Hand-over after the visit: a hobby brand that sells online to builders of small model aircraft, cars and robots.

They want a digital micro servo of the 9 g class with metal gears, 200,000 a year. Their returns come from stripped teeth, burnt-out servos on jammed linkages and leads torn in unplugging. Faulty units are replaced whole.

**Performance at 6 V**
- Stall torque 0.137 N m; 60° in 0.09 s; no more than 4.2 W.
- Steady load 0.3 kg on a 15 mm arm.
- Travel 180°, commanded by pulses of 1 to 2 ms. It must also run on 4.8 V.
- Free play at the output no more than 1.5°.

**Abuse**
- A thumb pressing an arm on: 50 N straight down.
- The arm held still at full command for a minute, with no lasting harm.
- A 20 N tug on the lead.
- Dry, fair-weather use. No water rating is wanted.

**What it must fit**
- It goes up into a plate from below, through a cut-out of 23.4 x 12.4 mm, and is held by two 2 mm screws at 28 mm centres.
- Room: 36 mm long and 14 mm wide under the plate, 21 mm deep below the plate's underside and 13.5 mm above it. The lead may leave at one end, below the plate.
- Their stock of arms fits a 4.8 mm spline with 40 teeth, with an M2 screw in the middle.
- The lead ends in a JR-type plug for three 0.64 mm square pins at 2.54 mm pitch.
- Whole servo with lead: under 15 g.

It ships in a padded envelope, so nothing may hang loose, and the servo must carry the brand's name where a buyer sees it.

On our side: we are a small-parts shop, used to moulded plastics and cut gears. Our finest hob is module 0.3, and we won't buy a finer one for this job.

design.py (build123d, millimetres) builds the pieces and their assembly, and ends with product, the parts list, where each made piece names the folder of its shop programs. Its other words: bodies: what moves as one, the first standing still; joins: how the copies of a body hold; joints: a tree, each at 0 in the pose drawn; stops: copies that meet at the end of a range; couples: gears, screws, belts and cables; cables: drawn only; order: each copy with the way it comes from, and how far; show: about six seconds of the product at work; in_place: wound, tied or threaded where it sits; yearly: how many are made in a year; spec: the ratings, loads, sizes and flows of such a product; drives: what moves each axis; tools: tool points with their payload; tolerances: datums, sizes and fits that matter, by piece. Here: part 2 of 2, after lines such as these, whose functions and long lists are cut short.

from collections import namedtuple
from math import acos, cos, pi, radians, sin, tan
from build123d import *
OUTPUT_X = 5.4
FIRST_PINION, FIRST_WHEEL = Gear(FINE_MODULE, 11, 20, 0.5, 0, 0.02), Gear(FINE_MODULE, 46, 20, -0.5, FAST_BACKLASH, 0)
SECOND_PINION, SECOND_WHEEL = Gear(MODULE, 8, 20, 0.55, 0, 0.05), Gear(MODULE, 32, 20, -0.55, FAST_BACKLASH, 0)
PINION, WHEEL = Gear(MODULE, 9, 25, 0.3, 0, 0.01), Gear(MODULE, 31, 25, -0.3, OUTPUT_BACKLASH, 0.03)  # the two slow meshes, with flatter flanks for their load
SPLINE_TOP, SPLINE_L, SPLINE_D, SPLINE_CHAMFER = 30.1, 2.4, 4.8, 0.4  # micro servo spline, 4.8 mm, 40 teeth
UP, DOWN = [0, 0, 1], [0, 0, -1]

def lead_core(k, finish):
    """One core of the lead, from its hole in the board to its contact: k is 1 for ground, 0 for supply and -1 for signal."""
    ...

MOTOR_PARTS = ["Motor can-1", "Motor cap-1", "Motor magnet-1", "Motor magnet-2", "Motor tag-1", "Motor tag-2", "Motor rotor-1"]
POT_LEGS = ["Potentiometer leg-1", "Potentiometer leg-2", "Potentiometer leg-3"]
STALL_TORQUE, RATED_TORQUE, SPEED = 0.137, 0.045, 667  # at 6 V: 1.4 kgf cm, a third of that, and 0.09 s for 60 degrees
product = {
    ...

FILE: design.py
    # Teeth, bores and thrust faces carry a film of synthetic lithium grease with PTFE (NLGI 1, harmless to ABS), which is no piece here
    "couples": [
        {"follows": "top gear", "drive": "output", "ratio": -WHEEL.teeth / PINION.teeth, "between": ["Top pinion-1", "Output gear-1"]},
        {"follows": "centre gear", "drive": "top gear", "ratio": -WHEEL.teeth / PINION.teeth, "between": ["Centre pinion-1", "Top wheel-1"]},
        {"follows": "bottom gear", "drive": "centre gear", "ratio": -SECOND_WHEEL.teeth / SECOND_PINION.teeth, "between": ["Bottom pinion-1", "Centre wheel-1"]},
        {"follows": "rotor", "drive": "bottom gear", "ratio": -FIRST_WHEEL.teeth / FIRST_PINION.teeth, "between": ["Motor pinion-1", "Bottom wheel-1"]},
    ],
    "drives": [{"joint": "output", "by": ["Motor can-1", "Motor rotor-1"], "rated": RATED_TORQUE, "peak": STALL_TORQUE, "speed": SPEED, "brake": False}],
    "tools": [{"on": "Output gear-1", "at": [OUTPUT_X, 0, SPLINE_TOP], "payload_kg": 0.3}],
    # Supply rail: 4.8 to 6 V from the receiver, 0.7 A at stall, by the red and black cores (28 AWG, 1.4 A) to J1 on the board.
    # Logic rail: 3.3 V, 5 mA, from the regulator U3, for the controller U1 and the potentiometer.
    # Command: pulses of 1 to 2 ms by the white core, through R1 to U1, which limits the target to 90 degrees each way and brakes before it, so that the motor never runs into a stop.
    # Motor: H-bridge U2 (1.8 A, pulsed at 20 kHz); its two tags are soldered into the board. U2's own cut-outs act on a short circuit only.
    # Power: U1 caps the duty at 98%, and at half while the motor still turns against the drive, which keeps the servo within 4.2 W.
    # Stall: after 2 s of drive without movement U1 holds the duty to a third (0.23 A, 0.5 W in the motor) until the output moves again.
    # Potentiometer: its three legs are soldered into the board; its wiper goes to an analogue input of U1.
    # There is no brake, fuse or stop button: the motor stops when the plug is pulled.
    "cables": [lead_core(1, "black plastic"), lead_core(0, "#e0322e plastic"), lead_core(-1, "white plastic")],
    "order": [
        {"put": ["Middle case-1"]},
        {"group": "motor", "steps": [{"put": MOTOR_PARTS}, {"put": ["Motor pinion-1"], "from": UP, "travel": 5}]},
        {"put": ["@motor"], "from": DOWN, "travel": 16},
        {"put": ["Potentiometer body-1", "Potentiometer shaft-1", *POT_LEGS], "from": DOWN, "travel": 20},
        {"put": ["Gear pin-1"], "from": UP, "travel": 5},
        {"group": "bottom gear", "steps": [{"put": ["Bottom wheel-1"]}, {"put": ["Bottom pinion-1"], "from": UP, "travel": 4}]},
        {"put": ["@bottom gear"], "from": UP, "travel": 12},
        {"group": "centre gear", "steps": [{"put": ["Centre wheel-1"]}, {"put": ["Centre pinion-1"], "from": UP, "travel": 4}]},
        {"put": ["@centre gear"], "from": UP, "travel": 12},
        {"group": "top gear", "steps": [{"put": ["Top wheel-1"]}, {"put": ["Top pinion-1"], "from": UP, "travel": 4}]},
        {"put": ["@top gear"], "from": UP, "travel": 10},
        {"put": ["Output gear-1"], "from": UP, "travel": 8},
        {"group": "top", "steps": [{"put": ["Top case-1"]}, {"put": ["Output bush-1"], "from": DOWN, "travel": 12}]},
        {"put": ["@top"], "from": UP, "travel": 16},
        {"put": ["Control board-1"], "from": DOWN, "travel": 5},
        {"put": ["Bottom cover-1"], "from": DOWN, "travel": 12},
        {"put": [f"Case screw-{n}" for n in (1, 2, 3, 4)], "from": DOWN, "travel": 22},
        {"put": ["Label-1"], "from": [0, -1, 0], "travel": 5},
        {"put": ["Plug housing-1", "Plug contact-1", "Plug contact-2", "Plug contact-3"], "from": UP, "travel": 12},
        {"put": ["Twist tie-1"], "in_place": "tied"},
    ],
    "show": [{"move": {"output": 90}, "seconds": 1.2}, {"move": {"output": -90}, "seconds": 2}, {"move": {"output": 45}, "seconds": 1.4},
             {"move": {"output": -30}, "seconds": 0.8}, {"move": {"output": 0}, "seconds": 0.6}],
    "spec": {"grams": 14.4, "volts": 6, "watts": 4.2,
             # stall torque, its pull on an arm of 15 mm, and a thumb that presses the arm on
             "loads": [{"joint": "output", "newton_metres": STALL_TORQUE},
                       {"on": "Output gear-1", "newtons": 9.2, "way": [0, 1, 0], "at": [OUTPUT_X, 0, SPLINE_TOP]},
                       {"on": "Output gear-1", "newtons": 50, "way": DOWN, "at": [OUTPUT_X, 0, SPLINE_TOP]}]},
}
